We need a mains power supply module for our next 2U server. Two sit side by side in a cage at the back, and either can carry the whole machine. Data centre staff want to change a dead one from the hot aisle without tools, with the server running. It must not come out while its mains cord is plugged in, a brushed cord mustn't drop out, and staff should see at a glance whether it's healthy. We'll build 100,000 a year. It's a mid-priced product, so cost matters, but not ahead of uptime.

It has to give 600 W: 49 A at 12 V plus 3 A of 5 V standby, from 100 to 240 V, wasting under 75 W and riding through a 12 ms mains gap. Server air of up to 45 °C comes in at the socket end and leaves into the aisle no more than 20 K warmer. IEC 62368-1 applies; keep vent holes to 5 mm across. Stay under 1.3 kg. Unlocking should take a thumb and 25 N at most, and a 150 N yank while it's locked in mustn't bend anything.

The cage is fixed. Each bay is 71 wide, 78 high and 200 deep. You may stick out 35 mm into the aisle. The socket is a 2 x 24 card-edge type, 2.54 pitch, with a 63.5 slot for a 1.57 board, its middle 5.8 above the module's underside. Its face is 176 in from the mouth, it takes 8.5 of board, and its body is 10 tall. The 1 mm roof has a catch window 15 wide, 16.5 left of centre seen from the aisle, running from 5 to 17 mm inside the mouth. Cords are ordinary C13, with plug bodies 28 to 34 wide. We do board assembly, final assembly and test ourselves, and buy in pressings, mouldings, castings, extrusions, machining, windings, cables and catalogue parts.

# The design

**What the bay leaves me**

I take 0.5 mm of play a side, so the case is 70 wide and 77 high. I make it 187 long, with the inlet wall level with the cage mouth. The socket reaches 11 mm into the other end, so I cut that lower corner back 14 x 14. The board's edge then lies 2.5 behind the fan wall's plane, 184.5 from the mouth, where the socket wants it.

Air first. At 60 W of loss and a 15 K rise I need 60 / (1.2 x 1005 x 0.015) = 3.3 l/s. The aisle wall must carry the mains inlet, a grip and the lock, and a 60 mm fan beside a 20 mm wide inlet cut-out doesn't fit in 70. Over the socket there is 76 - 14 = 62 mm free under the cover, so a 60 x 60 x 25 fan goes there and blows toward the aisle. A 40 mm fan would fit too, but its face is 2.25 times smaller and the air would go through it that much faster.

The fan leaves about 1,000 mm² of open gap round itself, through which air would run straight back. A 0.4 mm polycarbonate film stuck to its outlet closes most of that. On the way out the air passes hexagonal vents 4.3 across flats (4.97 across corners) at 5.3 pitch, with a row of small ones above. That is about 1,410 mm² of hole, or 2.3 m/s at 3.3 l/s, about 10 pascals against the fan's 110.

**The box**

An extruded aluminium tube is stiff, but it needs two end plates and blind connections at both ends. At 2 mm a wall it leaves 66 inside for a 65 mm board, so 0.5 a side for insulation and play together. I choose two pressings in 1 mm galvanised steel, which leave 68. At 100,000 a year progressive dies suit them, and they ask for one thickness, a 1 mm bend radius and reliefs at the corners. Sheet of 1.5 would add about 0.064 m² x 0.5 mm x 7,850 kg/m³ = 0.25 kg and take the module past 1.3 kg.

The base is floor, side walls and inlet wall. The cover is top, two short flanges and fan wall. The base's top edges step in by 1.1, so the flanges lie flush and the module slides freely. For the same reason all case screws and rivets are countersunk. The six screws that hold the cover run in extruded collars: 2.1 mm of thread for an M3, which is all the sheet gives.

**Locked until the cord is out**

A thumbscrew needs no tool, but it doesn't lock by itself and can be forgotten. I prefer a spring leaf under the cover, with two teeth that rise 3.6 mm through slots into the cage window. Their ramps, about 26 degrees, let the leaf duck on the way in. Their upright faces hold on the way out.

The leaf runs out over the inlet wall to a green thumb cap. I turn the C14 inlet on its side directly below that cap. The widest plug then nearly touches the cap, and a 28 mm one leaves it 3.1 mm of travel. With levers of 35.5 and 67.5 mm from the leaf's step, the teeth sink 1.6 and stay 2.0 proud. With the module resting on the cage floor there is 1.0 mm above it, so 1.0 of tooth is left in the window, the roof's full thickness. Teeth of 2.8 mm would leave only 0.2.

The leaf is 420 stainless, 1 mm thick, necked to 7 mm. To sink the teeth 4.2 mm I estimate 22 N at the cap, preload included. At the neck, 46 mm from the thumb, that is 22 x 46 / (7 x 1² / 6) = 870 MPa. Soft strip would take a set; hardened to 50 HRC it yields at about 1,380. A harder push lands on a shelf folded into the top of the inlet wall, with the teeth 0.6 below flush. The same shelf stiffens that wall against the handle.

The handle is a hollow bar on two posts in glass-filled nylon, screwed on from inside. It leaves 18.5 mm for fingers. With 150 N in the middle of a 46 mm span, the bar sees about 18 MPa; damp, this nylon bears some 100. A hook-and-loop strap round the lower post ties a loop of the cord, so a tug doesn't reach the plug. A two-colour lamp sits in the same wall.

**Power parts and 400 V in an earthed box**

A boost stage charges a bulk capacitor to 390 V, and a resonant half bridge feeds the isolating transformer. At 100 V the input is about 660 / 100 = 6.6 A, within the inlet's 10 A. The capacitor is 470 µF. Down to 320 V it gives ½ x 470 µF x (390² - 320²) = 11.7 J, which is 18.5 ms at 630 W.

The bridge rectifier, boost switch, boost diode and two half-bridge switches lose 24.4 W together at 100 V. Separate sinks would take up floor the magnetics need. One finned extrusion stands on edge and spreads out above them: level fins over the boost choke, a wing with upright fins over the capacitor. Its surface is about 0.036 m². At an assumed 16 W/m²K it runs 42 K over the air, or 87 °C. The devices' inner temperatures are still to be worked out.

The output rectifiers shed heat through two soft pads, 4.5 thick in a 4.0 gap, into the floor.

The sink is live, and lead ends stand 2.6 mm above the steel floor. A folded 0.4 mm polycarbonate liner covers the floor and rises past the choke and the capacitor. It dips at the earth stud, which needs bare metal.

The main board is four layers of 2 oz copper, 1.6 thick, with its own gold card edge 63.3 wide. A separate connector would add joints in the 49 A path. OR-ing switches, not yet in the model, are to keep a dead module off the shared 12 V bus. Four standoffs carry the board's ends and two spacers its middle. The sink crowds both spacers from above, so they are screwed through the floor.

**Putting it together**

1. Rivet the inlet wall's tabs, clinch in standoffs and earth stud, screw on the handle, and stick in liner, pads and wire clips.
2. Screw the devices to the sink, solder everything to the board and test it.
3. Slide the board in from the socket end and screw it down. Fit inlet and lamp, plug in their leads and screw on the earth lug.
4. Rivet the leaf to the cover, stick the screen round it, push on the cap, and add fan, baffle and finger guard.
5. Stand the cover open like a bonnet, plug in the fan, shut it and drive six screws. Add the label and strap.

**Check against the brief**

- Bay: met. 70 x 77.1 with the label, in 71 x 78; 191 long inside the mouth, guard included; 30 outside it.
- Socket and catch window: the sizes fit. The card edge has 0.1 of play a side in its slot and the case 0.5 in its bay, so blind mating is to be tested. Each 12 V contact carries at least 49 / 24 = 2.0 A, to be checked against the socket's rating.
- Mass: not shown yet. The parts drawn make 1.07 kg, which leaves 0.23 for the board's copper, its small parts and the wires; these have to be listed and weighed.
- 600 W from 100 to 240 V: to be tested. The 5 V standby still lacks a regulator behind its 12 V, 24 W transformer.
- Loss: to be tested. Listed parts 39 W, output side about 14, fan 4: 57 W.
- Mains gap: missed once the capacitor has aged; the rest is to be tested. With a capacitor 20% low I get 14.8 ms from 390 V, and about 13 if the gap starts at the bottom of the ripple. Ageing that takes another 20% leaves 11.9 ms even from 390 V, a miss, so the capacitor must grow. The power-good signal drops some 8 ms in, as a warning, so the server mustn't shut down on it at once.
- Air rise: to be tested. I estimate 7 l/s for the 3.3 needed, with some 14% still slipping back round the fan.
- Vent holes: met as drawn, 4.97 mm in the aisle wall; the pressing must keep the flats under 4.33. The latch's way out is a larger opening, 15.6 wide and 4.7 high under the leaf, and is to be tested with a probe. A wire pushed through it could reach the live sink, so a screen of 0.4 mm polycarbonate film, folded to a tray, runs in from it under the leaf, 1.1 clear of the swing, and closes against the cover on its other three sides. At the socket end the guard's rings leave gaps of 4.4, and the fan's hub lies behind its open middle.
- IEC 62368-1: to be tested. I expect 7.5 mm of creepage from mains to output and 2.6 to earth. For 400 V on FR4 the standard asks 8.0 and 4.0, so the layout must widen both unless the working voltage proves lower.
- Thumb force: to be tested, about 22 N. A leaf 3% too thick makes it 24, so I hold its strip to 0.03 mm either way.
- 150 N yank: handle and leaf hold. At the teeth's tips, 6.8 mm above the leaf, the neck sees at most 150 x 6.8 / 1.17 + 150 / 7 = 890 MPa. The inlet wall, at an estimated 150 MPa of a typical 250, is to be tested.
- No removal with the cord in: to be tested. With the module resting on the cage floor, a 28 mm plug leaves 3.6 - 1.6 - 1.0 = 1.0 mm of tooth in the window. The cap can't go lower without fouling a 34 mm plug, so the teeth stand tall instead: 1.6 over the cage's roof, and 2.6 if the module is lifted. A 2U server is 88.9 high, which leaves 9.9 above and below bay and roof together; its drawing has to confirm that 2.6 of this is free over the window.
- Tool-free change: met, with cap, handle and strap all worked by hand. Visible state: a green and amber lamp faces the aisle, but its drive circuit isn't drawn yet. Changing one with the server running: to be tested.
- Cord held: only while staff fasten the strap; its hold is to be tested. Forgotten, it leaves just the inlet's grip, so a sprung wire bail that snaps over the plug by itself must be added.
- Cost: not costed; suppliers' quotes are needed.

Weak spots still open: 12 V ripple of perhaps 150 mV at full load from the module alone, to be measured early against a limit the buyer must give; case screws with only 0.7 diameters of thread, whose stripping torque must be tested; and a bulk capacitor whose life, shortest at 100 V, full load and 45 °C together, must be worked out before release.

design.py (build123d, millimetres) builds the pieces and their assembly, and ends with product, the parts list, where each made piece names the folder of its shop programs. Its other words: bodies: what moves as one, the first standing still; joins: how the copies of a body hold; joints: a tree, each at 0 in the pose drawn; flexible: thin and springy; stops: copies that meet at the end of a range; cables: drawn only; order: each copy with the way it comes from, and how far; show: about six seconds of the product at work; part_of: the larger machine; in_place: wound, tied or threaded where it sits; limbs: a latch, tab or flap that bends as part of its piece; yearly: how many are made in a year; spec: the ratings, loads, sizes and flows of such a product; turn: leaves its place by turning; tools: tool points with their payload. Part 1 of 2:

FILE: design.py
"""600 W hot-swap server power supply. The fan wall lies at x = 0, the inlet wall at x = -LENGTH."""

import math

from build123d import *


# Case
LENGTH, WIDTH, HEIGHT = 187, 70, 77
T, BEND_R = 1, 1  # sheet and its inside bend radius
BEND = BEND_R + T  # a bend's reach from the outside corner
PLAY, RELIEF = 0.1, 0.5  # between lapped sheets; how far a relief reaches past a bend
SIDE, ROOF = WIDTH / 2, HEIGHT - T
INNER = SIDE - T - PLAY  # outer face of the tabs and of the joggled rims
JOGGLE_Z, JOGGLE_ANGLE, RIM_TOP = 65, 30, 75
SKIRT_Z = 67.5  # lower edge of the cover's flanges
WALL_END = -T - PLAY  # front edge of the side walls and flanges
NOTCH_X, NOTCH_Z = -14, 14  # corner cut back for the card-edge socket
TAB, TAB_TOP, SLIT = 8.9, 64, 1.2  # side tabs of both end walls, and a relief's width
RIM_END = -2.6  # the rim stops short, so that the cover's tabs pass it
REAR_TAB_Z = 4
APRON_Z, APRON_Y = 11.5, 29  # lower edge of the fan wall
FOLD_SLOT, FOLD_SLOT_ANGLE = 7.5, 60
LIP_Z, LIP_GAP, EAR_FOOT = 3.5, 40, (30, 4.5)  # lip under the card edge, left out under the 12 V copper, where the strip's tie passes
RIM_SCREWS = [(-182.5, 71), (-14.5, 71)]  # x, z
TAB_SCREW, TAB_RIVET = (-5.3, 19.5), (-182, 45)  # x, z
M3, COLLAR_H = 3, 1.1  # all the collar that the sheet gives, four threads
FLAT_HEAD, FLAT_K, FLAT_HOLE, FLAT_L = 5.6, 0.8, 4.3, 4
RIVET_D, RIVET_HEAD, RIVET_TAIL, RIVET_HOLE, TAB_HOLE = 2.5, 3.7, 4.2, 2.6, 2.9
LABEL_L, LABEL_W, LABEL_T, LABEL_X = 100, 57, 0.1, -54.5

# Fan and guard
FAN_S, FAN_T, FAN_P, FAN_HOLE, FAN_Z = 60, 25, 50, 4.3, 45  # 60 mm fan standard
FAN_BORE, FAN_HUB, FAN_FLANGE, FAN_STRUT, FAN_BLADES = 57, 31, 4, 3, 7
THROAT_R, THROAT_FLATS, FAN_SCREW_HOLE = 31, 55, 5.2
FAN_SCREW_D, FAN_SCREW_L, FAN_SCREW_HEAD, FAN_SCREW_K = 4.8, 12, 6.8, 2.3
BAFFLE_GAP, BAFFLE_PLAY = 1, 0.2  # a film round the fan's outlet; the gap over the board washes the OR-ing switches
WIRE, EYE_R, RING_RADII, RING_LIFT, LEG_LIFT = 1.4, 3.2, (8.5, 14.3, 20.1, 25.9), 2.2, 3.3

# Latch
LATCH_Y, LEAF_W, LEAF_T, LEAF_R = 16.5, 14, 1, 1.5
LEAF_RIVETS = [(-141, 19), (-126.5, LATCH_Y)]
LEAF_ROOT, LEAF_STEP_X, LEAF_DROP, LEAF_STEP_ANGLE = -121, -146, 1.7, 22
ARM_X, ARM_TAPER, TOOTH_RELIEF = -153, 6, 2  # the leaf narrows to its waist between step and teeth
LEAF_Z = ROOF - LEAF_DROP - LEAF_T / 2  # middle of the free arm
KNEE_X, TONGUE_Z, TONGUE_END, TONGUE_W = -194.7, 67.6, -210.5, 11
TOOTH_PITCH, TOOTH_X, TOOTH_TOE, TOOTH_H, TOOTH_LAND = 12, -181.5, -173, 3.6, 0.8
SHOULDER_X = -169  # the shoulders bear under the cover
SLOT_W, SLOT_PLAY = 1.8, 1.5  # the teeth lean back 1 as they sink
LATCH_SWING = 6.9  # sinks the teeth 0.6 under the cover's face
SCREEN_XS, SCREEN_W, SCREEN_TONGUE, SCREEN_RISE, SCREEN_RIM = (-180.7, -178.2, -118), 18, 15, 6.1, 3  # a tray under the leaf, whose tongue reaches back to the shelf
CAP_X, CAP_L, CAP_W, CAP_WALL = -197, 16.5, 20, 1.5
CAP_TOP, CAP_BOTTOM = (2.1, 2, 3.2), (-1.7, -3)  # from the tongue's middle, front to rear
STRAP, BARB_X, BARB_L, BARB_W, BARB_H, CAP_PLAY = 5, -207, 3, 4, 0.8, 0.2

# Inlet wall
SHELF_X, RISER_TOP, LEAF_PLAY = -179, ROOF - 0.3, 0.8  # a shelf folded into its top bears the handle's pull, and stops the latch
SHELF_Z = LEAF_Z - LEAF_T / 2 - (LEAF_STEP_X + LENGTH - BEND + PLAY) * math.tan(math.radians(LATCH_SWING)) - T / 2  # the leaf lands where the bend begins
INLET_Y, INLET_Z, INLET_CUT = LATCH_Y, 47.5, (20, 27.5)  # IEC 60320 C14, snap-in, on its side; a plug 28 to 34 wide blocks the cap, so the cord comes out first
INLET_FLANGE, INLET_FACE, INLET_DEPTH, INLET_TAB = (24, 31), 3, 16, 6
LAMP_Y, LAMP_Z, LAMP_HOLE = -21, 59.5, 4.5
VENT, VENT_PITCH, VENT_Z, VENT_COLUMNS, VENT_ROWS = 4.3, 5.3, 9, 13, 11  # hexagons, under 5 across their corners
RISER_VENT, RISER_PITCH, RISER_Y, RISER_VENTS = (3.3, 3.2), 4.8, -11.4, 8

# Earth stud in the far wall, and clips that keep the lamp's wires off the live heat sink
STUD_X, STUD_Z, STUD_D, STUD_L, WASHER_T, LUG_T = -164, 59, 4, 8, 0.6, 0.75
CLIP_XS, CLIP_Z, CLIP_EYE = (-155, -95), LAMP_Z, 2.5

# Handle
HANDLE_Y, HANDLE_Z, HANDLE_L, HANDLE_W = -4.5, HEIGHT / 2, 57, 11
HANDLE_DEPTH, HANDLE_R, HANDLE_WALL, DRAFT = 9.5, 6, 2, 1
POST_PITCH, POST_L, POST_D, POST_BORE = 46, 20.5, 9.4, 5.9
PILOT, PILOT_L, POST_HOLE = 3.4, 10, 4.8  # for 4.2 tapping screws from inside
POSTS = [(HANDLE_Y, HANDLE_Z + s * POST_PITCH / 2) for s in (-1, 1)]
STRAP_W, STRAP_ROLL, STRAP_OUT = 10, 2, 8  # the cord's strap, rolled round the lower post

# Main board: card edge of the maker's own pinout, for a 2 x 24 socket of 2.54 pitch, whose slot is 63.5 long
BOARD_Z, BOARD_T, BOARD_W, BOARD_REAR, BOARD_FRONT = 5, 1.6, 65, -184, -18.5
CARD_X, CARD_W, CARD_CHAMFER, BEVEL, BEVEL_ANGLE = -2.5, 63.3, 1, 1.1, 20
DECK = BOARD_Z + BOARD_T
MOUNTS = [(x, s * 27) for x in (-175, -30) for s in (-1, 1)]
MOUNT_HOLE, STANDOFF_D, WAVE_T = 3.4, 5.4, 0.4
SPACERS = [(-115, -28), (-92, 15.5)]  # they carry the middle of the board, and are screwed through the floor
SPACER_D, SPACER_SHANK = 5.5, 4.2
PADS, PAD_SIZE, PAD_T = [(-47, 5), (-47, 25)], (22, 12), 4.5  # they lead the rectifiers' heat into the floor
LINER_T, LINER_R, LINER_FRONT, LINER_HOLE = 0.4, 1, NOTCH_X - BEND - RELIEF, 6.5
LINER_NEAR, LINER_FAR, LINER_LOW = 52, 60, 30  # its walls pass the boost choke and the bulk capacitor, and dip under the earth stud
LINER_WALL_X, LINER_DIP_X = -LENGTH + TAB + 1, STUD_X + 6

# Power parts: each one's place on the board, and its leads as (x, y, diameter)
LEAD_END, LEAD_PLAY, PITCH = -BOARD_T - 1.4, 0.25, 2.54
SINK_Y, SINK_T, SINK_FOOT, SINK_H, DEVICE_Z, BRIDGE_Z = -6.5, 5, 3.5, 62.5, 16, 13
FIN_T, FIN_PITCH, FINS, FIN_REACH, WING_Z, WING_T = 1.2, 3.8, 8, 16, 50, 2.5
PIN_D, PIN_KNURL, PIN_DEPTH, PIN_INSET = 2, 0.06, 6, 2.5
SINK_X, SINK_L = -123.5, 61
DEVICE_XS = [-18] + [1.5 + 7.5 * k for k in range(4)]
SENSOR = (DEVICE_XS[1], 28)  # x, z on the sink, over the boost switch
SINK_HOLES = [(DEVICE_XS[0], BRIDGE_Z), *[(x, DEVICE_Z) for x in DEVICE_XS[1:]], SENSOR]
SINK_PINS = [(s * (SINK_L / 2 - PIN_INSET), 0, PIN_D) for s in (-1, 1)]
BRIDGE_T, PACK_TAB, PACK_ROW, PACK_KINK = 3.5, 2.7, 2.8, 6.6
CONTROL_X, CONTROL_Y, CONTROL_L, CONTROL_H = -108, 30, 36, 32
HEADER_ROW, HEADER_Z, HEADER_PIN = -5.6, 2.5, 0.75
HEADER_XS = [(k - 6) * PITCH for k in range(13) if k != 10]  # one pin is left out for creepage
MOSFET_LEADS = [(PITCH, PACK_ROW, 0.8), (0, PACK_KINK, 0.8), (-PITCH, PACK_ROW, 0.8)]
DIODE_LEADS = MOSFET_LEADS[::2]
BRIDGE_LEADS = [((3 - 2 * k) * PITCH, 2.2, 1.2) for k in range(4)]
FILTER_LEADS = [(10, 5, 1), (10, -5, 1), (-10, -5, 1), (-10, 5, 1)]
BOOST_LEADS = [(-10, -4, 1.2), (10, -4, 1.2)]
BULK_LEADS = [(5, 0, 1.75), (-5, 0, 1.75)]  # snap-in, for 2 mm holes
TRANSFORMER_LEADS = [(-13, y, 1.2) for y in (-7.5, 7.5)] + [(12.5, (k - 4.5) * 3.1, 1.5) for k in range(10)]
STANDBY_LEADS = [(-8, y, 0.8) for y in (-7.5, -2.5, 2.5, 7.5)] + [(8, y, 0.8) for y in (-5, 5)]
HEADER_LEADS = [(x, HEADER_ROW, HEADER_PIN) for x in HEADER_XS]
SEATS = {  # x, y, turn, leads
    "D1": (SINK_X + DEVICE_XS[0], SINK_Y - SINK_T / 2, 180, BRIDGE_LEADS),
    "Q1": (SINK_X + DEVICE_XS[1], SINK_Y - SINK_T / 2, 180, MOSFET_LEADS),
    "Q3": (SINK_X + DEVICE_XS[2], SINK_Y + SINK_T / 2, 0, MOSFET_LEADS),
    "D2": (SINK_X + DEVICE_XS[3], SINK_Y - SINK_T / 2, 180, DIODE_LEADS),
    "Q2": (SINK_X + DEVICE_XS[4], SINK_Y + SINK_T / 2, 0, MOSFET_LEADS),
    "HS1": (SINK_X, SINK_Y, 0, SINK_PINS),
    "L1": (-168.5, -6, 0, FILTER_LEADS),
    "L2": (-135, -24.5, 0, BOOST_LEADS),
    "C5": (-138, 16.5, 0, BULK_LEADS),
    "T1": (-72.5, 15.5, 0, TRANSFORMER_LEADS),
    "T2": (-75.75, -21, 0, STANDBY_LEADS),
    "J3": (CONTROL_X, CONTROL_Y, 0, HEADER_LEADS),
}
MAINS_PLUG, FAN_PLUG, LAMP_PLUG, SENSOR_PLUG = (-158.5, 26.5), (-38, -29), (-49, -29), (-61.5, -6)  # pin 1 of each

UP = (Align.CENTER, Align.CENTER, Align.MIN)
DOWN = (Align.CENTER, Align.CENTER, Align.MAX)
JOGGLE_TOP = JOGGLE_Z + (SIDE - INNER) / math.tan(math.radians(JOGGLE_ANGLE))
RIM_LINE = [(0, T / 2), (SIDE - T / 2, T / 2), (SIDE - T / 2, JOGGLE_Z), (INNER - T / 2, JOGGLE_TOP), (INNER - T / 2, RIM_TOP)]
LEAF_LINE = [(LEAF_ROOT, ROOF - LEAF_T / 2), (LEAF_STEP_X, ROOF - LEAF_T / 2), (LEAF_STEP_X - LEAF_DROP / math.tan(math.radians(LEAF_STEP_ANGLE)), LEAF_Z),
             (KNEE_X, LEAF_Z), (KNEE_X, TONGUE_Z), (TONGUE_END, TONGUE_Z)]
TOOTH = [(TOOTH_X, ROOF), (TOOTH_X, HEIGHT + TOOTH_H), (TOOTH_X + TOOTH_LAND, HEIGHT + TOOTH_H), (TOOTH_TOE, HEIGHT - 0.2), (TOOTH_TOE, ROOF), (SHOULDER_X, ROOF)]
WAIST = TOOTH_PITCH - LEAF_T - 2 * LEAF_R - 2 * RELIEF  # the free arm's width
LINER_Y = SIDE - T - PLAY - LINER_T / 2
LINER_LINE = [(-LINER_Y, LINER_NEAR), (-LINER_Y, T + LINER_T / 2), (LINER_Y, T + LINER_T / 2), (LINER_Y, LINER_FAR)]
FAN_SCREWS = [(a * FAN_P / 2, FAN_Z + b * FAN_P / 2) for a in (-1, 1) for b in (-1, 1)]
NECK = INNER - BEND - RELIEF  # an end wall's half width beside its tabs
EAR = CARD_W / 2 + 0.4  # the lip's ears stand beside the card edge


def vents():
    """Middles (y, z) of the vent holes: a honeycomb, clear of all that the inlet wall carries."""
    step, rounds = VENT_PITCH * math.sqrt(3) / 2, [((LAMP_Y, LAMP_Z), LAMP_HOLE + 2), *[(post, POST_D + 1) for post in POSTS]]
    grid = [((i - VENT_COLUMNS // 2) * step, VENT_Z + (k + i % 2 / 2) * VENT_PITCH) for i in range(VENT_COLUMNS) for k in range(VENT_ROWS - i % 2)]
    return [(y, z) for y, z in grid if all(math.dist((y, z), at) > (d + VENT) / 2 for at, d in rounds)
            and (abs(y - INLET_Y) > (INLET_FLANGE[0] + VENT) / 2 or abs(z - INLET_Z) > (INLET_FLANGE[1] + VENT) / 2)]


def folded(plane, line, length, t=T, r=BEND_R):
    """Sheet along a middle line with rounded bends, drawn out from the plane."""
    with BuildPart() as sheet:
        with BuildSketch(plane):
            with BuildLine():
                FilletPolyline(*line, radius=r + t / 2)
            trace(line_width=t)
        extrude(amount=length, dir=plane.z_dir)
    return sheet.part


def block(xs, ys, zs):
    return Solid.make_box(xs[1] - xs[0], ys[1] - ys[0], zs[1] - zs[0], Plane((xs[0], ys[0], zs[0])))


def facing(at, way):
    return Location(Plane(at, z_dir=way))


def collar():
    """An extruded collar on the inside of a sheet whose outer face is z = 0."""
    return Solid.make_cylinder((M3 + T) / 2, T + COLLAR_H, Plane((0, 0, -T - COLLAR_H)))


def on_side(x, z, y=SIDE, side=-1):
    return facing((x, side * y, z), (0, side, 0))


def on_rear(y, z, out=0):
    return Location(Plane((-LENGTH - out, y, z), x_dir=(0, -1, 0), z_dir=(-1, 0, 0)))


def on_floor(x, y):
    return facing((x, y, 0), (0, 0, -1))


def on_stud(inside):
    return Location(Plane((STUD_X, SIDE - inside, STUD_Z), x_dir=(0, 0, -1), z_dir=(0, -1, 0)))


def make_base():
    rear = -LENGTH + T / 2
    with BuildPart() as half:
        add(folded(Plane.YZ.offset(-LENGTH), RIM_LINE, LENGTH + WALL_END))
        add(block((NOTCH_X, 0), (0, SIDE), (0, NOTCH_Z)), mode=Mode.SUBTRACT)
        add(block((RIM_END, 0), (0, SIDE), (TAB_TOP, HEIGHT)), mode=Mode.SUBTRACT)
        for xs in ((-LENGTH, -LENGTH + BEND + RELIEF), (NOTCH_X - BEND - RELIEF, NOTCH_X)):  # corner reliefs
            add(block(xs, (0, SIDE), (0, BEND + RELIEF)), mode=Mode.SUBTRACT)
        inward = Plane.XZ.offset(-NECK)
        add(folded(inward, [(rear + BEND + 1, T / 2), (rear, T / 2), (rear, SHELF_Z), (SHELF_X, SHELF_Z), (SHELF_X, RISER_TOP)], NECK))  # inlet wall
        add(folded(Plane.XY.offset(REAR_TAB_Z), [(rear, 0), (rear, INNER - T / 2), (-LENGTH + TAB, INNER - T / 2)], TAB_TOP - REAR_TAB_Z))
        lip = SIDE - BEND - RELIEF
        add(folded(Plane.XZ.offset(-lip), [(NOTCH_X - BEND - 1, T / 2), (NOTCH_X - T / 2, T / 2), (NOTCH_X - T / 2, LIP_Z)], lip))
        add(block((NOTCH_X - T, NOTCH_X), (EAR, INNER - 0.2), (BEND + RELIEF, NOTCH_Z)))
        add(block((NOTCH_X - T, NOTCH_X), (EAR_FOOT[0], EAR), (LIP_Z, EAR_FOOT[1])))
        add(block((NOTCH_X - BEND - RELIEF, NOTCH_X), (0, LIP_GAP / 2), (0, LIP_Z)), mode=Mode.SUBTRACT)
        with Locations(*[on_side(x, z, INNER, 1) for x, z in RIM_SCREWS]):
            add(collar())
            Hole(M3 / 2, T + COLLAR_H)
        with Locations(on_side(*TAB_SCREW, side=1)):
            CounterSinkHole(FLAT_HOLE / 2, FLAT_HEAD / 2, T, 90)
        with Locations(on_side(*TAB_RIVET, side=1)):
            CounterSinkHole(RIVET_HOLE / 2, RIVET_HEAD / 2, T, 90)
        with Locations(on_side(*TAB_RIVET, INNER, 1)):
            Cylinder(TAB_HOLE / 2, T, align=DOWN, mode=Mode.SUBTRACT)
    with BuildPart() as base:
        add(half.part)
        mirror(about=Plane.XZ)
        with BuildSketch(Plane.YZ.offset(-LENGTH)):
            with Locations(*vents()):
                RegularPolygon(VENT / 2, 6, major_radius=False)
            with Locations((INLET_Y, INLET_Z)):
                RectangleRounded(*INLET_CUT, 1)
            with Locations(*POSTS):
                Circle(POST_HOLE / 2)
            with Locations((LAMP_Y, LAMP_Z)):
                Circle(LAMP_HOLE / 2)
        extrude(amount=T, mode=Mode.SUBTRACT)
        with Locations((SHELF_X, LATCH_Y, SHELF_Z - T)):  # way for the latch
            Box(2 * BEND, LEAF_W + 2 * LEAF_PLAY, HEIGHT, align=UP, mode=Mode.SUBTRACT)
        with BuildSketch(Plane.YZ.offset(SHELF_X)):  # vents in the riser's edge
            with Locations((RISER_Y, RISER_TOP)), GridLocations(RISER_PITCH, 0, RISER_VENTS, 1):
                RectangleRounded(RISER_VENT[0], 2 * RISER_VENT[1], 0.5)
        extrude(amount=T / 2, both=True, mode=Mode.SUBTRACT)
        with Locations(on_stud(0)):
            Hole(STUD_D / 2, T)
        with Locations(*[(x, y, T) for x, y in MOUNTS]):
            Hole(STANDOFF_D / 2, T)
        with Locations(*[on_floor(x, y) for x, y in SPACERS]):
            CounterSinkHole(FLAT_HOLE / 2, FLAT_HEAD / 2, T, 90)
    return base.part


def make_cover():
    top, fold = HEIGHT - T / 2, SIDE - BEND - RELIEF
    with BuildPart() as half:
        add(folded(Plane.YZ.offset(-LENGTH), [(0, top), (SIDE - T / 2, top), (SIDE - T / 2, SKIRT_Z)], LENGTH + WALL_END))
        add(block((-BEND - RELIEF, 0), (0, SIDE), (HEIGHT - BEND - RELIEF, HEIGHT)), mode=Mode.SUBTRACT)  # corner relief
        add(folded(Plane.XZ.offset(-fold), [(-BEND - 1, top), (-T / 2, top), (-T / 2, TAB_TOP + SLIT)], fold))
        with BuildSketch(Plane.YZ):  # fan wall
            Polygon((0, APRON_Z), (APRON_Y, APRON_Z), (NECK, NOTCH_Z), (NECK, TAB_TOP + SLIT), (SIDE, TAB_TOP + SLIT), (SIDE, HEIGHT - BEND - RELIEF), (0, HEIGHT - BEND - RELIEF), align=None)
        extrude(amount=-T)
        add(folded(Plane.XY.offset(NOTCH_Z), [(-T / 2, 0), (-T / 2, INNER - T / 2), (-TAB, INNER - T / 2)], TAB_TOP - NOTCH_Z))
        with Locations(on_side(*TAB_SCREW, INNER, 1)):
            add(collar())
            Hole(M3 / 2, T + COLLAR_H)
        with Locations(*[on_side(x, z, side=1) for x, z in RIM_SCREWS]):
            CounterSinkHole(FLAT_HOLE / 2, FLAT_HEAD / 2, T, 90)
        with BuildSketch(Plane.XZ.offset(-FAN_P / 2)):  # slot in the fold, over the fan screw
            with Locations((-BEND, HEIGHT - BEND)):
                Polygon((0, 0), Vector(0, 2 * BEND).rotate(Axis.Z, -FOLD_SLOT_ANGLE), (0, 2 * BEND), align=None)
        extrude(amount=FOLD_SLOT / 2, both=True, mode=Mode.SUBTRACT)
    with BuildPart() as cover:
        add(half.part)
        mirror(about=Plane.XZ)
        with BuildSketch(Plane.YZ):
            with Locations((0, FAN_Z)):
                Circle(THROAT_R)
                Rectangle(THROAT_FLATS, THROAT_FLATS, mode=Mode.INTERSECT)
            with Locations(*FAN_SCREWS):
                Circle(FAN_SCREW_HOLE / 2)
        extrude(amount=-T, mode=Mode.SUBTRACT)
        with BuildSketch(Plane.XY.offset(ROOF)):
            with Locations(((TOOTH_X + TOOTH_TOE) / 2, LATCH_Y)), GridLocations(0, TOOTH_PITCH, 1, 2):
                RectangleRounded(TOOTH_TOE - TOOTH_X + 2 * SLOT_PLAY, SLOT_W, 0.5)
        extrude(amount=T, mode=Mode.SUBTRACT)
        with Locations(*[(x, y, HEIGHT) for x, y in LEAF_RIVETS]):
            CounterSinkHole(RIVET_HOLE / 2, RIVET_HEAD / 2, T, 90)
    return cover.part

def make_latch():
    """Its middle plane is y = 0."""
    edge, waist, flange = TOOTH_PITCH / 2, WAIST / 2, WAIST / 2 + RELIEF
    with BuildPart() as latch:
        add(folded(Plane.XZ.offset(-LEAF_W / 2), LEAF_LINE, LEAF_W, LEAF_T, LEAF_R))
        with BuildSketch(Plane.XY.offset(LEAF_Z)) as sides:  # the arm's taper, and round reliefs at both ends of the teeth
            Polygon((ARM_X + ARM_TAPER, LEAF_W - waist), (SHOULDER_X, LEAF_W - waist), (SHOULDER_X, waist), (ARM_X - ARM_TAPER, waist), align=None)
            with Locations((TOOTH_X, waist)):
                Rectangle(TOOTH_RELIEF, LEAF_W / 2, align=(Align.MAX, Align.MIN))
            fillet(sides.vertices().group_by(Axis.Y)[0], RELIEF)
            with Locations((TOOTH_X, flange)):
                Rectangle(SHOULDER_X - TOOTH_X, LEAF_W / 2, align=(Align.MIN, Align.MIN))
            mirror(about=Plane.XZ)
        extrude(amount=LEAF_T / 2, both=True, mode=Mode.SUBTRACT)
        for ys in ((TONGUE_W / 2, LEAF_W), (-LEAF_W, -TONGUE_W / 2)):
            add(block((TONGUE_END, CAP_X + CAP_PLAY), ys, (TONGUE_Z - 1, TONGUE_Z + 1)), mode=Mode.SUBTRACT)
        add(folded(Plane.YZ.offset(TOOTH_X), [(-edge, ROOF), (-edge, LEAF_Z), (edge, LEAF_Z), (edge, ROOF)], SHOULDER_X - TOOTH_X, LEAF_T, LEAF_R))
        with BuildSketch(Plane.XZ.offset(edge), Plane.XZ.offset(-edge)):
            Polygon(*TOOTH[:-1], align=None)
        extrude(amount=LEAF_T / 2, both=True)
        with Locations(*[(x, y - LATCH_Y, ROOF) for x, y in LEAF_RIVETS]):
            Hole(RIVET_HOLE / 2, LEAF_T)
        with Locations((BARB_X + BARB_L / 2, 0, TONGUE_Z)):
            Box(BARB_L + 2 * CAP_PLAY, BARB_W + 4 * CAP_PLAY, 2 * LEAF_T, mode=Mode.SUBTRACT)  # takes the cap's barb
    return latch.part


def make_screen():
    """Film folded to a tray round the latch, open toward the cover and the aisle; its middle plane is y = 0."""
    rear, mouth, front = SCREEN_XS
    low, side = SHELF_Z - T / 2, SCREEN_W / 2
    with BuildPart() as screen:
        for t, mode in ((0, Mode.ADD), (LINER_T, Mode.SUBTRACT)):
            with BuildSketch(Plane.XZ):
                Polygon((rear, ROOF), (rear, low + t), (front - t, low + SCREEN_RISE + t), (front - t, ROOF), align=None)
            extrude(amount=side - t, both=True, mode=mode)
        for ys in ((SCREEN_TONGUE / 2, SIDE), (-SIDE, -SCREEN_TONGUE / 2)):
            add(block((rear - 1, mouth), ys, (0, HEIGHT)), mode=Mode.SUBTRACT)
        for ys in ((side - LINER_T, side + SCREEN_RIM), (-side - SCREEN_RIM, LINER_T - side)):  # self-adhesive rims
            add(block((mouth, front), ys, (ROOF - LINER_T, ROOF)))
    return screen.part


def make_cap():
    """The origin is the middle of the tongue where it enters; the mould parts at z = 0."""
    slot, barb = LEAF_T / 2 + PLAY, BARB_X - CAP_X
    with BuildPart() as cap:
        with BuildSketch():
            with Locations((-CAP_L / 2, 0)):
                RectangleRounded(CAP_L, CAP_W, 1.5)
        plan = cap.pending_faces[0]
        extrude(amount=4, taper=2 * DRAFT)
        extrude(plan, amount=-4, taper=2 * DRAFT)
        with BuildSketch(Plane.XZ):  # dished for the thumb
            with BuildLine():
                dish = ThreePointArc((0, CAP_TOP[0]), (-CAP_L / 2, CAP_TOP[1]), (-CAP_L, CAP_TOP[2]))
                Polyline(dish @ 1, (-CAP_L, CAP_BOTTOM[1]), (0, CAP_BOTTOM[0]), dish @ 0)
            make_face()
        extrude(amount=CAP_W, both=True, mode=Mode.INTERSECT)
        fillet(cap.faces().sort_by(lambda f: f.center().Z)[-1].edges(), 0.9)
        with BuildSketch(Plane.XY.offset(slot)) as pocket:  # open underneath, round the strap
            with Locations((-CAP_L / 2, 0)):
                Rectangle(CAP_L - 2 * CAP_WALL, CAP_W - 2 * CAP_WALL)
            Rectangle(2 * STRAP, TONGUE_W + 2 * CAP_WALL, mode=Mode.SUBTRACT)
            fillet(pocket.vertices(), 0.5)
        extrude(amount=-4, taper=-DRAFT, mode=Mode.SUBTRACT)
        add(block((-STRAP - 0.5, 0), (-TONGUE_W / 2 - CAP_PLAY, TONGUE_W / 2 + CAP_PLAY), (-slot, slot)), mode=Mode.SUBTRACT)
        with BuildSketch(Plane.XZ):
            Polygon((barb, slot), (barb, slot - BARB_H), (barb + 0.8, slot - BARB_H), (barb + BARB_L, slot), align=None)
        extrude(amount=BARB_W / 2, both=True)
    return cap.part


def make_handle():
    """The mould parts at z = 0; the posts point along +z, and the bar is hollow toward -z."""
    spread = POST_L * math.tan(math.radians(DRAFT))
    with BuildPart() as handle:
        with BuildSketch() as bar:
            Rectangle(HANDLE_W, HANDLE_L)
        extrude(amount=-HANDLE_DEPTH, taper=DRAFT)
        extrude(bar.sketch, amount=HANDLE_WALL, taper=DRAFT)  # the side on which the fingers pull
        fillet(handle.edges().filter_by(Axis.X).group_by(Axis.Z)[0], HANDLE_R)
        fillet([e for e in handle.edges() if e.center().Z > 0.1 or (e.center().Z < -0.1 and abs(e.center().X) > 1)], 1.2)
        with BuildSketch():
            RectangleRounded(HANDLE_W - 2 * HANDLE_WALL, HANDLE_L - 2 * HANDLE_WALL, 1)
        extrude(amount=-HANDLE_DEPTH, taper=-DRAFT / 2, mode=Mode.SUBTRACT)
        with GridLocations(0, POST_PITCH, 1, 2):
            Cone(POST_D / 2 + spread, POST_D / 2, POST_L, align=UP)
            Cone(POST_BORE / 2 + spread / 2, POST_BORE / 2, POST_L - PILOT_L, align=UP, mode=Mode.SUBTRACT)
        with Locations((0, 0, POST_L)), GridLocations(0, POST_PITCH, 1, 2):
            Cone(PILOT / 2 - spread / 3, PILOT / 2, PILOT_L, align=DOWN, mode=Mode.SUBTRACT)
    return handle.part


def make_label():
    with BuildPart() as label:
        with BuildSketch():
            RectangleRounded(LABEL_L, LABEL_W, 2)
        extrude(amount=LABEL_T)
    return label.part


def make_liner():
    with BuildPart() as liner:
        add(folded(Plane.YZ.offset(BOARD_REAR), LINER_LINE, LINER_FRONT - BOARD_REAR, LINER_T, LINER_R))
        for ys in ((BOARD_W / 2, SIDE), (-SIDE, -BOARD_W / 2)):
            add(block((BOARD_REAR, LINER_WALL_X), ys, (0, HEIGHT)), mode=Mode.SUBTRACT)
        add(block((BOARD_REAR, LINER_DIP_X), (0, SIDE), (LINER_LOW, HEIGHT)), mode=Mode.SUBTRACT)
        with BuildSketch(Plane.XY.offset(T)):
            with Locations(*MOUNTS, *SPACERS):
                Circle(LINER_HOLE / 2)
            with Locations(*PADS):
                RectangleRounded(PAD_SIZE[0] + 2, PAD_SIZE[1] + 2, 1)
        extrude(amount=LINER_T, mode=Mode.SUBTRACT)
    return liner.part


def make_baffle():
    """It shuts the way back round the fan; x runs across the case and y upward."""
    low, high = LINER_Y - LINER_T / 2 - BAFFLE_PLAY, INNER - T - BAFFLE_PLAY
    with BuildSketch() as throat:
        with Locations((0, FAN_Z)):
            Circle(FAN_BORE / 2)
            Rectangle(FAN_S, THROAT_FLATS, mode=Mode.INTERSECT)
    with BuildPart() as baffle:
        with BuildSketch():
            Polygon((0, DECK + BAFFLE_GAP), (low, DECK + BAFFLE_GAP), (low, TAB_TOP), (high, JOGGLE_TOP), (high, ROOF - BAFFLE_PLAY), (0, ROOF - BAFFLE_PLAY), align=None)
            mirror(about=Plane.YZ)
            add(throat.sketch, mode=Mode.SUBTRACT)
        extrude(amount=LINER_T)
    return baffle.part


def seat(ref):
    x, y, turn, _ = SEATS[ref]
    return Location((x, y, DECK), (0, 0, turn))


def board_outline():
    with BuildSketch() as outline:
        side = [(BOARD_REAR, BOARD_W / 2), (BOARD_FRONT, BOARD_W / 2), (BOARD_FRONT + 2, CARD_W / 2), (CARD_X, CARD_W / 2)]
        Polygon(*[(x, -y) for x, y in side], *reversed(side), align=None)
        chamfer(outline.vertices().group_by(Axis.X)[-1], CARD_CHAMFER)
        fillet([v for v in outline.vertices() if v.X < NOTCH_X], 1)
    return outline.sketch


def make_main_board():
    with BuildPart() as board:
        extrude(board_outline(), amount=BOARD_T, dir=(0, 0, 1))
        rise = BEVEL * math.tan(math.radians(BEVEL_ANGLE))
        with BuildSketch(Plane.XZ):
            Polygon((CARD_X - BEVEL, 0), (CARD_X, 0), (CARD_X, rise), align=None)
            Polygon((CARD_X, BOARD_T - rise), (CARD_X, BOARD_T), (CARD_X - BEVEL, BOARD_T), align=None)
        extrude(amount=SIDE, both=True, mode=Mode.SUBTRACT)
        with BuildSketch():
            with Locations(*MOUNTS):
                Circle(MOUNT_HOLE / 2)
            with Locations(*SPACERS):
                Circle(SPACER_SHANK / 2)
            for ref, (*_, pins) in SEATS.items():
                for x, y, d in pins:
                    with Locations(tuple((seat(ref) * Pos(x, y)).position)[:2]):
                        Circle((d + LEAD_PLAY) / 2)
        extrude(amount=BOARD_T, mode=Mode.SUBTRACT)
    return board.part


def make_control_board():
    with BuildPart() as board:
        with BuildSketch():
            RectangleRounded(CONTROL_L, CONTROL_H, 1, align=(Align.CENTER, Align.MIN))
            with Locations(*[(x, HEADER_Z) for x in HEADER_XS]):
                Circle((HEADER_PIN + LEAD_PLAY) / 2, mode=Mode.SUBTRACT)
        extrude(amount=BOARD_T)
    return board.part


def sink_profile():
    """It fills the upper half of the case: level fins over the boost choke, and a wing with upright ones over the bulk capacitor."""
    with BuildSketch() as profile:
        with Locations((0, (SINK_FOOT + SINK_H) / 2)):
            Rectangle(SINK_T, SINK_H - SINK_FOOT)
        with Locations(*[(-SINK_T / 2, SINK_H - k * FIN_PITCH) for k in range(FINS)]):
            Rectangle(FIN_REACH, FIN_T, align=Align.MAX)
        with Locations((SINK_T / 2, WING_Z)):
            Rectangle(FINS * FIN_PITCH, WING_T, align=Align.MIN)
        with Locations(*[(SINK_T / 2 + (k + 1) * FIN_PITCH, SINK_H) for k in range(FINS)]):
            Rectangle(FIN_T, SINK_H - WING_Z, align=Align.MAX)
        fillet(profile.vertices(), 0.5)
    return profile.sketch


def make_sink():
    with BuildPart() as sink:
        with BuildSketch(Plane.YZ):
            add(sink_profile())
        extrude(amount=SINK_L / 2, both=True)
        with Locations(*[on_side(x, z, SINK_T / 2) for x, z in SINK_HOLES]):
            Hole(M3 / 2, SINK_T)
        with Locations(*[(x, y, SINK_FOOT) for x, y, _ in SINK_PINS]):
            Cylinder(PIN_D / 2, PIN_DEPTH, align=UP, mode=Mode.SUBTRACT)
    return sink.part


# Bought parts


def leads(pins, top):
    return [Solid.make_cylinder(d / 2, top - LEAD_END, Plane((x, y, LEAD_END))) for x, y, d in pins]


def make_pack(pins):
    """TO-220 full pack, its back on y = 0; a middle lead is kinked forward for creepage."""
    with BuildPart() as pack:
        add(block((-5, 5), (0, PACK_TAB), (3.5, DEVICE_Z + 3.3)))
        add(block((-5, 5), (0, 4.6), (3.5, DEVICE_Z - 3.4)))
        with Locations(on_side(0, DEVICE_Z, PACK_TAB, 1)):
            Hole(1.6, PACK_TAB)
        for x, y, d in pins:
            add(leads([(x, y, d)], 2))
            add(block((x - 0.6, x + 0.6), (PACK_ROW - 0.5, y + 0.5), (1.5, 2.1)))
            add(block((x - 0.6, x + 0.6), (PACK_ROW - 0.5, PACK_ROW + 0.1), (1.5, 3.5)))
    return pack.part


def make_bridge():
    with BuildPart() as bridge:
        add(block((-11, 11), (0, BRIDGE_T), (BRIDGE_Z - 11, BRIDGE_Z + 7.5)))
        chamfer(bridge.edges().filter_by(Axis.Y).group_by(Axis.Z)[-1].sort_by(Axis.X)[-1], 3)
        with Locations(on_side(0, BRIDGE_Z, BRIDGE_T, 1)):
            Hole(MOUNT_HOLE / 2, BRIDGE_T)
        add(leads(BRIDGE_LEADS, BRIDGE_Z - 11))
    return bridge.part


def make_filter_choke():
    """A wound ring of 22, shut in a case with walls of 0.8 that stands on the board: no probe through the vents reaches winding or pins."""
    with BuildPart() as choke:
        Box(24, 15.6, 24, align=UP)
        fillet(choke.edges().filter_by(Axis.Y).group_by(Axis.Z)[-1], 11.5)
        add(leads(FILTER_LEADS, 1))
    return choke.part


def make_choke(outer, width, pins):
    """A wound ring that stands on a plate."""
    with BuildPart() as choke:
        with BuildSketch(Plane.XY.offset(outer / 2 + 1.5)):
            with Locations((outer * 0.35, 0)):
                RectangleRounded(outer * 0.3, width, 3)
        revolve(axis=Axis((0, 0, outer / 2 + 1.5), (0, 1, 0)))
        Box(24, width, 2, align=UP)
        add(leads(pins, 1))
    return choke.part


def make_transformer(plate, core, high, coil, pins):
    """A ferrite core round an upright coil, on the bobbin's pin plate."""
    with BuildPart() as transformer:
        Box(*plate, 3, align=UP)
        Box(*core, high, align=UP)
        with Locations((0, 0, high / 2 + 1.5)):
            Box(core[0], coil + 1, high * 0.62, mode=Mode.SUBTRACT)
            Cylinder(coil / 2, high * 0.62)
        add(leads(pins, 1))
    return transformer.part


def make_bulk_capacitor():
    with BuildPart() as can:
        Cylinder(15, 45, align=UP)
        fillet(can.edges().filter_by(GeomType.CIRCLE), 1)
        add(leads(BULK_LEADS, 1))
    return can.part


def make_header():
    with BuildPart() as header:
        with Locations((0, -BOARD_T - PITCH / 2, HEADER_Z)):
            Box(2 * HEADER_XS[-1] + PITCH, PITCH, PITCH)
        add(leads(HEADER_LEADS, HEADER_Z + 0.5))
        with Locations(*[facing((x, HEADER_ROW, HEADER_Z), (0, 1, 0)) for x in HEADER_XS]):
            Cylinder(HEADER_PIN / 2 - 0.02, 1.2 - HEADER_ROW, align=UP)
    return header.part


def make_solder_pin():
    with BuildPart() as pin:
        add(leads([(0, 0, PIN_D)], 0))
        Cylinder((PIN_D + PIN_KNURL) / 2, SINK_FOOT + PIN_DEPTH - 1.5, align=UP)
        Cylinder(1.5, SINK_FOOT, align=UP)
    return pin.part


def make_fan_frame():
    """The outlet lies on z = 0; air flows toward -z."""
    with BuildPart() as frame:
        with BuildSketch(Plane.XY, Plane.XY.offset(FAN_T - FAN_FLANGE)):
            RectangleRounded(FAN_S, FAN_S, 4)
        extrude(amount=FAN_FLANGE)
        Cylinder(FAN_S / 2 - 0.2, FAN_T, align=UP)
        with GridLocations(FAN_P, FAN_P, 2, 2):
            Cylinder(4.5, FAN_T, align=UP)
            Hole(FAN_HOLE / 2, FAN_T)
        Hole(FAN_BORE / 2, FAN_T)
        with Locations((0, 0, FAN_T - FAN_FLANGE)):
            Cone(FAN_BORE / 2, FAN_S / 2 - 0.5, FAN_FLANGE, align=UP, mode=Mode.SUBTRACT)
        Cylinder(FAN_HUB / 2, FAN_STRUT, align=UP)
        with PolarLocations((FAN_HUB + FAN_BORE) / 4, 3, -90):
            Box((FAN_BORE - FAN_HUB) / 2 + 2, 3.8, FAN_STRUT, align=UP)
    return frame.part


def make_fan_rotor():
    low, tall, tip = FAN_STRUT + 0.4, FAN_T - FAN_STRUT - 1, FAN_BORE / 2 - 0.8
    with BuildPart() as blade:
        for r, lean in ((FAN_HUB / 2 - 3, 52), (tip + 2, 32)):
            c, s = math.cos(math.radians(lean)), math.sin(math.radians(lean))
            half = 0.42 * tall / s
            with BuildSketch(Plane((r, 0, low + tall / 2), (0, c, s), (1, 0, 0))):
                with BuildLine():
                    ThreePointArc((-half, 0), (0, half * 0.14 + 0.9), (half, 0))
                    ThreePointArc((half, 0), (0, half * 0.14), (-half, 0))
                make_face()
        loft()
        with Locations((0, 0, low)):
            Cylinder(tip, tall, align=UP, mode=Mode.INTERSECT)
    with BuildPart() as rotor:
        with Locations((0, 0, low)):
            Cylinder(FAN_HUB / 2, tall, align=UP)
        fillet(rotor.edges().group_by(Axis.Z)[-1], 1.2)
        with PolarLocations(0, FAN_BLADES):
            add(blade.part)
    return rotor.part


def make_guard():
    """Four rings welded under two cranked V legs with eyes."""
    eye = FAN_P / math.sqrt(2) - EYE_R
    run = [(eye, WIRE / 2), (eye - 1.8, WIRE / 2), (RING_RADII[-1] + 1.2, LEG_LIFT)]
    arm = [Vector(r, 0, z).rotate(Axis.Z, 45) for r, z in run]
    with BuildPart() as leg:
        with BuildLine() as path:
            FilletPolyline(*arm, (0, 0, LEG_LIFT), *[(p.X, -p.Y, p.Z) for p in reversed(arm)], radius=[1.5, 1.5, 5, 1.5, 1.5])
        with BuildSketch(Plane(arm[0], z_dir=arm[1] - arm[0])):
            Circle(WIRE / 2 - 0.02)
        sweep(path=path.wire())
    with BuildPart() as guard:
        with Locations((0, 0, RING_LIFT)):
            for r in RING_RADII:
                Torus(r, WIRE / 2)
        with Locations((0, 0, WIRE / 2)), GridLocations(FAN_P, FAN_P, 2, 2):
            Torus(EYE_R, WIRE / 2)
        with PolarLocations(0, 2):
            add(leg.part)
    return guard.part


def cross_recess(top, wide, deep):
    with BuildPart() as recess:
        with BuildSketch(Plane.XY.offset(top)):
            Rectangle(wide, wide / 4)
            Rectangle(wide / 4, wide)
        extrude(amount=-deep)
        with Locations((0, 0, top)):
            Cone(wide / 6, wide / 2, deep, align=DOWN, mode=Mode.INTERSECT)
    return recess.part


def make_pan_screw(length, d=M3, head=5.6, high=2.4):
    with BuildPart() as screw:
        Cylinder(head / 2, high, align=UP)
        fillet(screw.edges().sort_by(Axis.Z)[-1], high / 2)
        Cylinder(d / 2, length, align=DOWN)
        chamfer(screw.edges().sort_by(Axis.Z)[0], 0.12 * d)
        add(cross_recess(high, 0.55 * head, 0.7 * high), mode=Mode.SUBTRACT)
    return screw.part


def make_sems_screw(length):
    """Its captive spring washer is drawn pressed flat."""
    with BuildPart() as screw:
        Cylinder(3, WAVE_T, align=UP)
        with Locations((0, 0, WAVE_T)):
            add(make_pan_screw(length))
    return screw.part


def make_flat_screw():
    with BuildPart() as screw:
        Cone(FLAT_HEAD / 2 - FLAT_K, FLAT_HEAD / 2, FLAT_K, align=DOWN)
        Cylinder(M3 / 2, FLAT_L, align=DOWN)
        chamfer(screw.edges().sort_by(Axis.Z)[0], 0.3)
        add(cross_recess(0, 3.2, 1.5), mode=Mode.SUBTRACT)
    return screw.part


def make_rivet(grip):
    """Countersunk and semi-tubular, as set."""
    with BuildPart() as rivet:
        Cone(RIVET_D / 2, RIVET_HEAD / 2, (RIVET_HEAD - RIVET_D) / 2, align=DOWN)
        Cylinder(RIVET_D / 2, grip, align=DOWN)
        with Locations((0, 0, -grip)):
            Cylinder(RIVET_TAIL / 2, 0.5, align=DOWN)
        with Locations((0, 0, -grip - 0.5)):
            Hole(0.8, 1)
    return rivet.part


def make_sleeve(outer, bore, high):
    with BuildPart() as sleeve:
        Cylinder(outer / 2, high, align=UP)
        Hole(bore / 2, high)
    return sleeve.part


def make_spacer():
    """Its knurled shank broaches into an unplated hole in the board."""
    with BuildPart() as spacer:
        Cylinder(SPACER_D / 2, BOARD_Z - T, align=DOWN)
        Cylinder((SPACER_SHANK + PIN_KNURL) / 2, BOARD_T - PLAY, align=UP)
        Hole(M3 / 2)
    return spacer.part


def make_pad():
    """Drawn at its free thickness."""
    with BuildPart() as pad:
        Box(*PAD_SIZE, PAD_T, align=UP)
    return pad.part


def make_stud():
    with BuildPart() as stud:
        Cylinder(STUD_D / 2, STUD_L, align=UP)
        chamfer(stud.edges().sort_by(Axis.Z)[-1], 0.45)
    return stud.part


def make_nut():
    with BuildPart() as nut:
        with BuildSketch():
            RegularPolygon(3.5, 6, major_radius=False)
            Circle(STUD_D / 2, mode=Mode.SUBTRACT)
        extrude(amount=3.2)
    return nut.part


def make_lug(bore, lift):
    """The wire leaves along +x, at the height of lift."""
    with BuildPart() as lug:
        add(make_sleeve(8, bore, LUG_T))
        add(block((3, 8), (-1.4, 1.4), (0, LUG_T)))
        with Locations(facing((7, 0, lift), (1, 0, 0))):
            add(make_sleeve(4.3, 2.6, 10))
    return lug.part

def make_inlet():
    """IEC 60320 C14; the flange's back lies on z = 0, the cord plugs in from +z."""
    floor, (high, wide) = INLET_FACE - 17, INLET_CUT
    with BuildPart() as inlet:
        with BuildSketch():
            RectangleRounded(*reversed(INLET_FLANGE), 2)
        extrude(amount=INLET_FACE)
        with BuildSketch():
            RectangleRounded(wide - 0.4, high - 0.4, 2.3)
        extrude(amount=-INLET_DEPTH)
        with BuildSketch(Plane.XY.offset(floor)):
            Rectangle(24.3, 16.3)
            chamfer(vertices().group_by(Axis.Y)[-1], 5)
        extrude(amount=17, mode=Mode.SUBTRACT)
        for x, y, long in ((-7, -2, 12), (7, -2, 12), (0, 2, 15)):  # earth makes first
            with Locations((x, y, floor)):
                Box(2, 4, long, align=UP)
            with Locations((x, y, -INLET_DEPTH)):
                Box(0.8, 4, INLET_TAB, align=DOWN)  # solder tag
        with BuildSketch(Plane.XZ):  # snaps that spring out behind the wall
            Polygon((wide / 2 - 0.5, -T - 7), (wide / 2 + 0.7, -T - PLAY), (wide / 2 - 0.5, -T - PLAY), align=None)
            mirror(about=Plane.YZ)
        extrude(amount=4, both=True)
    return inlet.part

def make_lamp():
    """A 3 mm LED in a snap-in holder, whose rim lies on z = 0"""
    with BuildPart() as lamp:
        Cylinder(2.75, 0.8, align=UP)
        Cylinder(1.5, 3, align=UP)
        fillet(lamp.edges().sort_by(Axis.Z)[-1], 1.4)
        Cylinder(LAMP_HOLE / 2 - 0.05, 7, align=DOWN)
        with Locations((0, 0, -T - PLAY)):
            Cone(LAMP_HOLE / 2 - 0.2, LAMP_HOLE / 2 + 0.3, 3, align=DOWN)
    return lamp.part


def make_clip():
    """Its adhesive back lies on z = 0; the wires run along x."""
    with BuildPart() as clip:
        Box(10, 10, 1, align=UP)
        Box(5, 4.5, 2 * CLIP_EYE - 0.5, align=UP)
        with BuildSketch(Plane.YZ):
            with Locations((0, CLIP_EYE)):
                Circle(1.1)
                Rectangle(1.2, CLIP_EYE, align=(Align.CENTER, Align.MIN))
        extrude(amount=5, both=True, mode=Mode.SUBTRACT)
    return clip.part


def on_fan_wall(y, z, out=0):
    return Location(Plane((out, y, z), x_dir=(0, 1, 0), z_dir=(1, 0, 0)))


if __name__ == "__main__":
    flat_screw, short_screw, long_screw = make_flat_screw(), make_sems_screw(5), make_sems_screw(8)
    fan_screw = make_pan_screw(FAN_SCREW_L, FAN_SCREW_D, FAN_SCREW_HEAD, FAN_SCREW_K)
    mosfet, solder_pin, standoff = make_pack(MOSFET_LEADS), make_solder_pin(), make_sleeve(STANDOFF_D, M3, BOARD_Z)
    handle_screw, clip, spacer, toothed_washer = make_pan_screw(13, 4.2, 8, 3.5), make_clip(), make_spacer(), make_sleeve(8, 4.3, WASHER_T)
    on_sensor = seat("HS1") * Location((SENSOR[0], SINK_T / 2, SENSOR[1]), (-90, 0, 0))
    on_devices = [seat("D1") * on_side(0, BRIDGE_Z, BRIDGE_T, 1), *[seat(ref) * on_side(0, DEVICE_Z, PACK_TAB, 1) for ref in ("Q1", "D2", "Q2", "Q3")], on_sensor * Pos(Z=LUG_T)]
    on_case = [on_side(x, z, side=side) for side in (-1, 1) for x, z in (*RIM_SCREWS, TAB_SCREW)] + [on_floor(x, y) for x, y in SPACERS]
    leaf_rivet, wall_rivet, pad = make_rivet(T + LEAF_T), make_rivet(2 * T + PLAY), make_pad()
    assembly = Compound(children=[
        Location() * make_base(),  # Base-1
        Location() * make_cover(),  # Cover-1
        Location((LABEL_X, 0, HEIGHT)) * make_label(),  # Label-1
        *[place * flat_screw for place in on_case],  # Case screw
        *[on_side(*TAB_RIVET, side=side) * wall_rivet for side in (-1, 1)],  # Wall rivet
        Location((0, LATCH_Y, 0)) * make_latch(),  # Latch-1
        *[Location((x, y, HEIGHT)) * leaf_rivet for x, y in LEAF_RIVETS],  # Leaf rivet
        Location((0, LATCH_Y, 0)) * make_screen(),  # Screen-1
        Location((CAP_X, LATCH_Y, TONGUE_Z)) * make_cap(),  # Thumb cap-1
        on_rear(HANDLE_Y, HANDLE_Z, POST_L) * Rot(0, 180, 0) * make_handle(),  # Handle-1
        *[facing((-LENGTH + T, y, z), (1, 0, 0)) * handle_screw for y, z in POSTS],  # Handle screw
        on_rear(*POSTS[0], STRAP_OUT) * make_sleeve(POST_D + 2 * STRAP_ROLL, POST_D + 0.4, STRAP_W),  # Cord strap-1
        on_fan_wall(0, FAN_Z, -T - FAN_T) * make_fan_frame(),  # Fan frame-1
        on_fan_wall(0, FAN_Z, -T - FAN_T) * make_fan_rotor(),  # Fan rotor-1
        on_fan_wall(0, 0, -T - FAN_T - LINER_T) * make_baffle(),  # Baffle-1
        on_fan_wall(0, FAN_Z) * make_guard(),  # Finger guard-1
        *[on_fan_wall(y, z, WIRE) * fan_screw for y, z in FAN_SCREWS],  # Fan screw
        on_rear(INLET_Y, INLET_Z) * Rot(0, 0, 90) * make_inlet(),  # Mains inlet-1
        on_rear(LAMP_Y, LAMP_Z) * make_lamp(),  # Status lamp-1
        on_stud(0) * make_stud(),  # Earth stud-1
        *[on_stud(inside) * toothed_washer for inside in (T, T + WASHER_T + LUG_T)],  # Toothed washer
        on_stud(T + WASHER_T) * make_lug(4.3, 1.65),  # Earth lug-1
        on_stud(T + 2 * WASHER_T + LUG_T) * make_nut(),  # Earth nut-1
        *[Location((x, T - SIDE, CLIP_Z), (-90, 0, 0)) * clip for x in CLIP_XS],  # Cable clip
        *[Location((x, y, 0)) * standoff for x, y in MOUNTS],  # Standoff
        Location() * make_liner(),  # Liner-1
        Location((0, 0, BOARD_Z)) * make_main_board(),  # Main board-1
        *[Location((x, y, DECK)) * short_screw for x, y in MOUNTS],  # Board screw
        *[Location((x, y, BOARD_Z)) * spacer for x, y in SPACERS],  # Board spacer
        *[Location((x, y, T)) * pad for x, y in PADS],  # Thermal pad
        Location((CONTROL_X, CONTROL_Y, DECK), (90, 0, 0)) * make_control_board(),  # Control board-1
        seat("J3") * make_header(),  # Header-1
        seat("HS1") * make_sink(),  # Heat sink-1
        *[seat("HS1") * Pos(x, y) * solder_pin for x, y, _ in SINK_PINS],  # Solder pin
        seat("D1") * make_bridge(),  # Bridge rectifier-1
        seat("Q1") * mosfet,  # Boost switch-1
        *[seat(ref) * mosfet for ref in ("Q2", "Q3")],  # MOSFET
        seat("D2") * make_pack(DIODE_LEADS),  # Boost diode-1
        on_sensor * make_lug(3.2, 2.2),  # Sink sensor-1
        *[place * long_screw for place in on_devices],  # Device screw
        seat("L1") * make_filter_choke(),  # Filter choke-1
        seat("L2") * make_choke(31, 14, BOOST_LEADS),  # Boost choke-1
        seat("C5") * make_bulk_capacitor(),  # Bulk capacitor-1
        seat("T1") * make_transformer((29, 32), (22, 32), 33, 26, TRANSFORMER_LEADS),  # Main transformer-1
        seat("T2") * make_transformer((19, 18), (6, 19), 27, 13, STANDBY_LEADS),  # Standby transformer-1
    ])


def copies(name, count):
    return [f"{name}-{k + 1}" for k in range(count)]


def bought(name, material, finish, grams, **more):
    return {"bought": name, "material": material, "finish": finish, "grams": grams, **more}


def sems(length, grams):
    thread = {"male": True, "d": M3, "pitch": 0.5, "from": [0, 0, 0], "to": [0, 0, WAVE_T - length]}
    return bought(f"pan head screw M3 x {length}, cross recess, with captive spring washer", "steel", "zinc steel", grams, threads=[thread])


def tapped(low, high):
    return [{"male": False, "d": M3, "pitch": 0.5, "from": [0, 0, low], "to": [0, 0, high]}]


def wire(d, finish, *through):
    return {"d": d, "finish": finish, "through": [["case", at, way] for at, way in through]}


def put(names, way, travel):
    return {"put": names, "from": way, "travel": travel}


FRONT, REAR, NEAR, FAR, ABOVE, BELOW = [1, 0, 0], [-1, 0, 0], [0, -1, 0], [0, 1, 0], [0, 0, 1], [0, 0, -1]
FAN = "axial fan 60 x 60 x 25, 12 V 4 W, 30 CFM 110 Pa, four wires"
TABS_X = -LENGTH + INLET_DEPTH + INLET_TAB
WOUND = ["Filter choke-1", "Boost choke-1", "Bulk capacitor-1", "Main transformer-1", "Standby transformer-1"]
DEVICES = ["Bridge rectifier-1", "Boost switch-1", "Boost diode-1", *copies("MOSFET", 2)]
LIVE_PIN, NEUTRAL_PIN = MAINS_PLUG, (MAINS_PLUG[0] - 7.92, MAINS_PLUG[1])

product = {
    "name": "600 W hot-swap server power supply",
    "yearly": 100000,
    "part_of": "2U server",
    "pieces": {
        "Base": {"folder": "base", "material": "galvanised steel DX51D", "finish": "zinc steel"},
        "Cover": {"folder": "cover", "material": "galvanised steel DX51D", "finish": "zinc steel"},
        "Label": {"folder": "label", "material": "PET", "finish": "white plastic"},
        "Latch": {"folder": "latch", "material": "stainless steel 420", "finish": "stainless steel"},
        "Thumb cap": {"folder": "cap", "material": "PC-ABS V0", "finish": "#0b7562 plastic"},
        "Handle": {"folder": "handle", "material": "PA6-GF30 V0", "finish": "black plastic"},
        "Liner": {"folder": "liner", "material": "PC V0", "finish": "black plastic", "flexible": True},
        "Baffle": {"folder": "baffle", "material": "PC V0", "finish": "black plastic", "flexible": True},
        "Screen": {"folder": "screen", "material": "PC V0", "finish": "black plastic", "flexible": True},
        "Main board": {"folder": "main_board", "material": "FR4"},
        "Control board": {"folder": "control_board", "material": "FR4"},
        "Heat sink": {"folder": "sink", "material": "aluminium 6063-T6", "finish": "aluminium"},
        "Case screw": bought("countersunk screw M3 x 4, undercut head 5.6 x 0.8, cross recess, locking patch", "steel", "zinc steel", 0.25, threads=[{"male": True, "d": M3, "pitch": 0.5, "from": [0, 0, -T], "to": [0, 0, -FLAT_L]}]),
        "Fan screw": bought("thread-forming fan screw 4.8 x 12, pan head, cross recess", "steel", "nickel", 2.2, threads=[{"male": True, "d": FAN_SCREW_D, "pitch": -1.6, "from": [0, 0, 0], "to": [0, 0, -FAN_SCREW_L]}]),
        "Handle screw": {"bought": "TAPPING 4.2x13"},
        "Board screw": sems(5, 0.65),
        "Device screw": sems(8, 0.8),
        "Wall rivet": bought("countersunk semi-tubular rivet 2.5 x 3.5", "steel", "blackened steel", 0.15, set=True),
        "Leaf rivet": bought("countersunk semi-tubular rivet 2.5 x 3.5", "steel", "blackened steel", 0.15, set=True),
        "Standoff": bought("self-clinching standoff M3 x 5, wide barrel 5.4", "steel", "zinc steel", 0.65, threads=tapped(0, BOARD_Z)),
        "Board spacer": bought("broaching standoff M3 x 4 for circuit boards, hole 4.2", "steel", "tin", 0.6, threads=tapped(T - BOARD_Z, BOARD_T - PLAY)),
        "Thermal pad": bought("thermal gap pad 22 x 12 x 4.5, 3 W/mK, Shore 00 35, self-adhesive", "silicone", "grey rubber", 3.5),
        "Cord strap": bought("hook-and-loop strap 10 x 150, which ties a loop of the mains cord to the handle", "fabric", "black fabric", 1),
        "Earth stud": {"bought": "STUD M4x8"},
        "Earth nut": {"bought": "ISO4032 M4"},
        "Toothed washer": bought("toothed lock washer DIN 6797 A 4.3", "spring steel", "zinc steel", 0.15),
        "Cable clip": bought("self-adhesive cable clip 10 x 10, for 2 mm", "PA6 V0", "white plastic", 0.2),
        "Earth lug": bought("crimp ring terminal M4, 0.5-1.5 mm2", "copper, tinned", "tin", 0.6),
        "Mains inlet": bought("IEC appliance inlet C14, 10 A, snap-in, 1 mm panel, solder tags", "PA6 V0", "black plastic", 11),
        "Status lamp": bought("LED 3 mm green and amber, common anode, 2 V 20 mA, in snap-in holder with three leads", "PC", "green plastic", 0.5),
        "Fan frame": bought(FAN, "PBT-GF30 V0", "black plastic", 45),
        "Fan rotor": bought(FAN, "PBT-GF30 V0", "black plastic", 28),
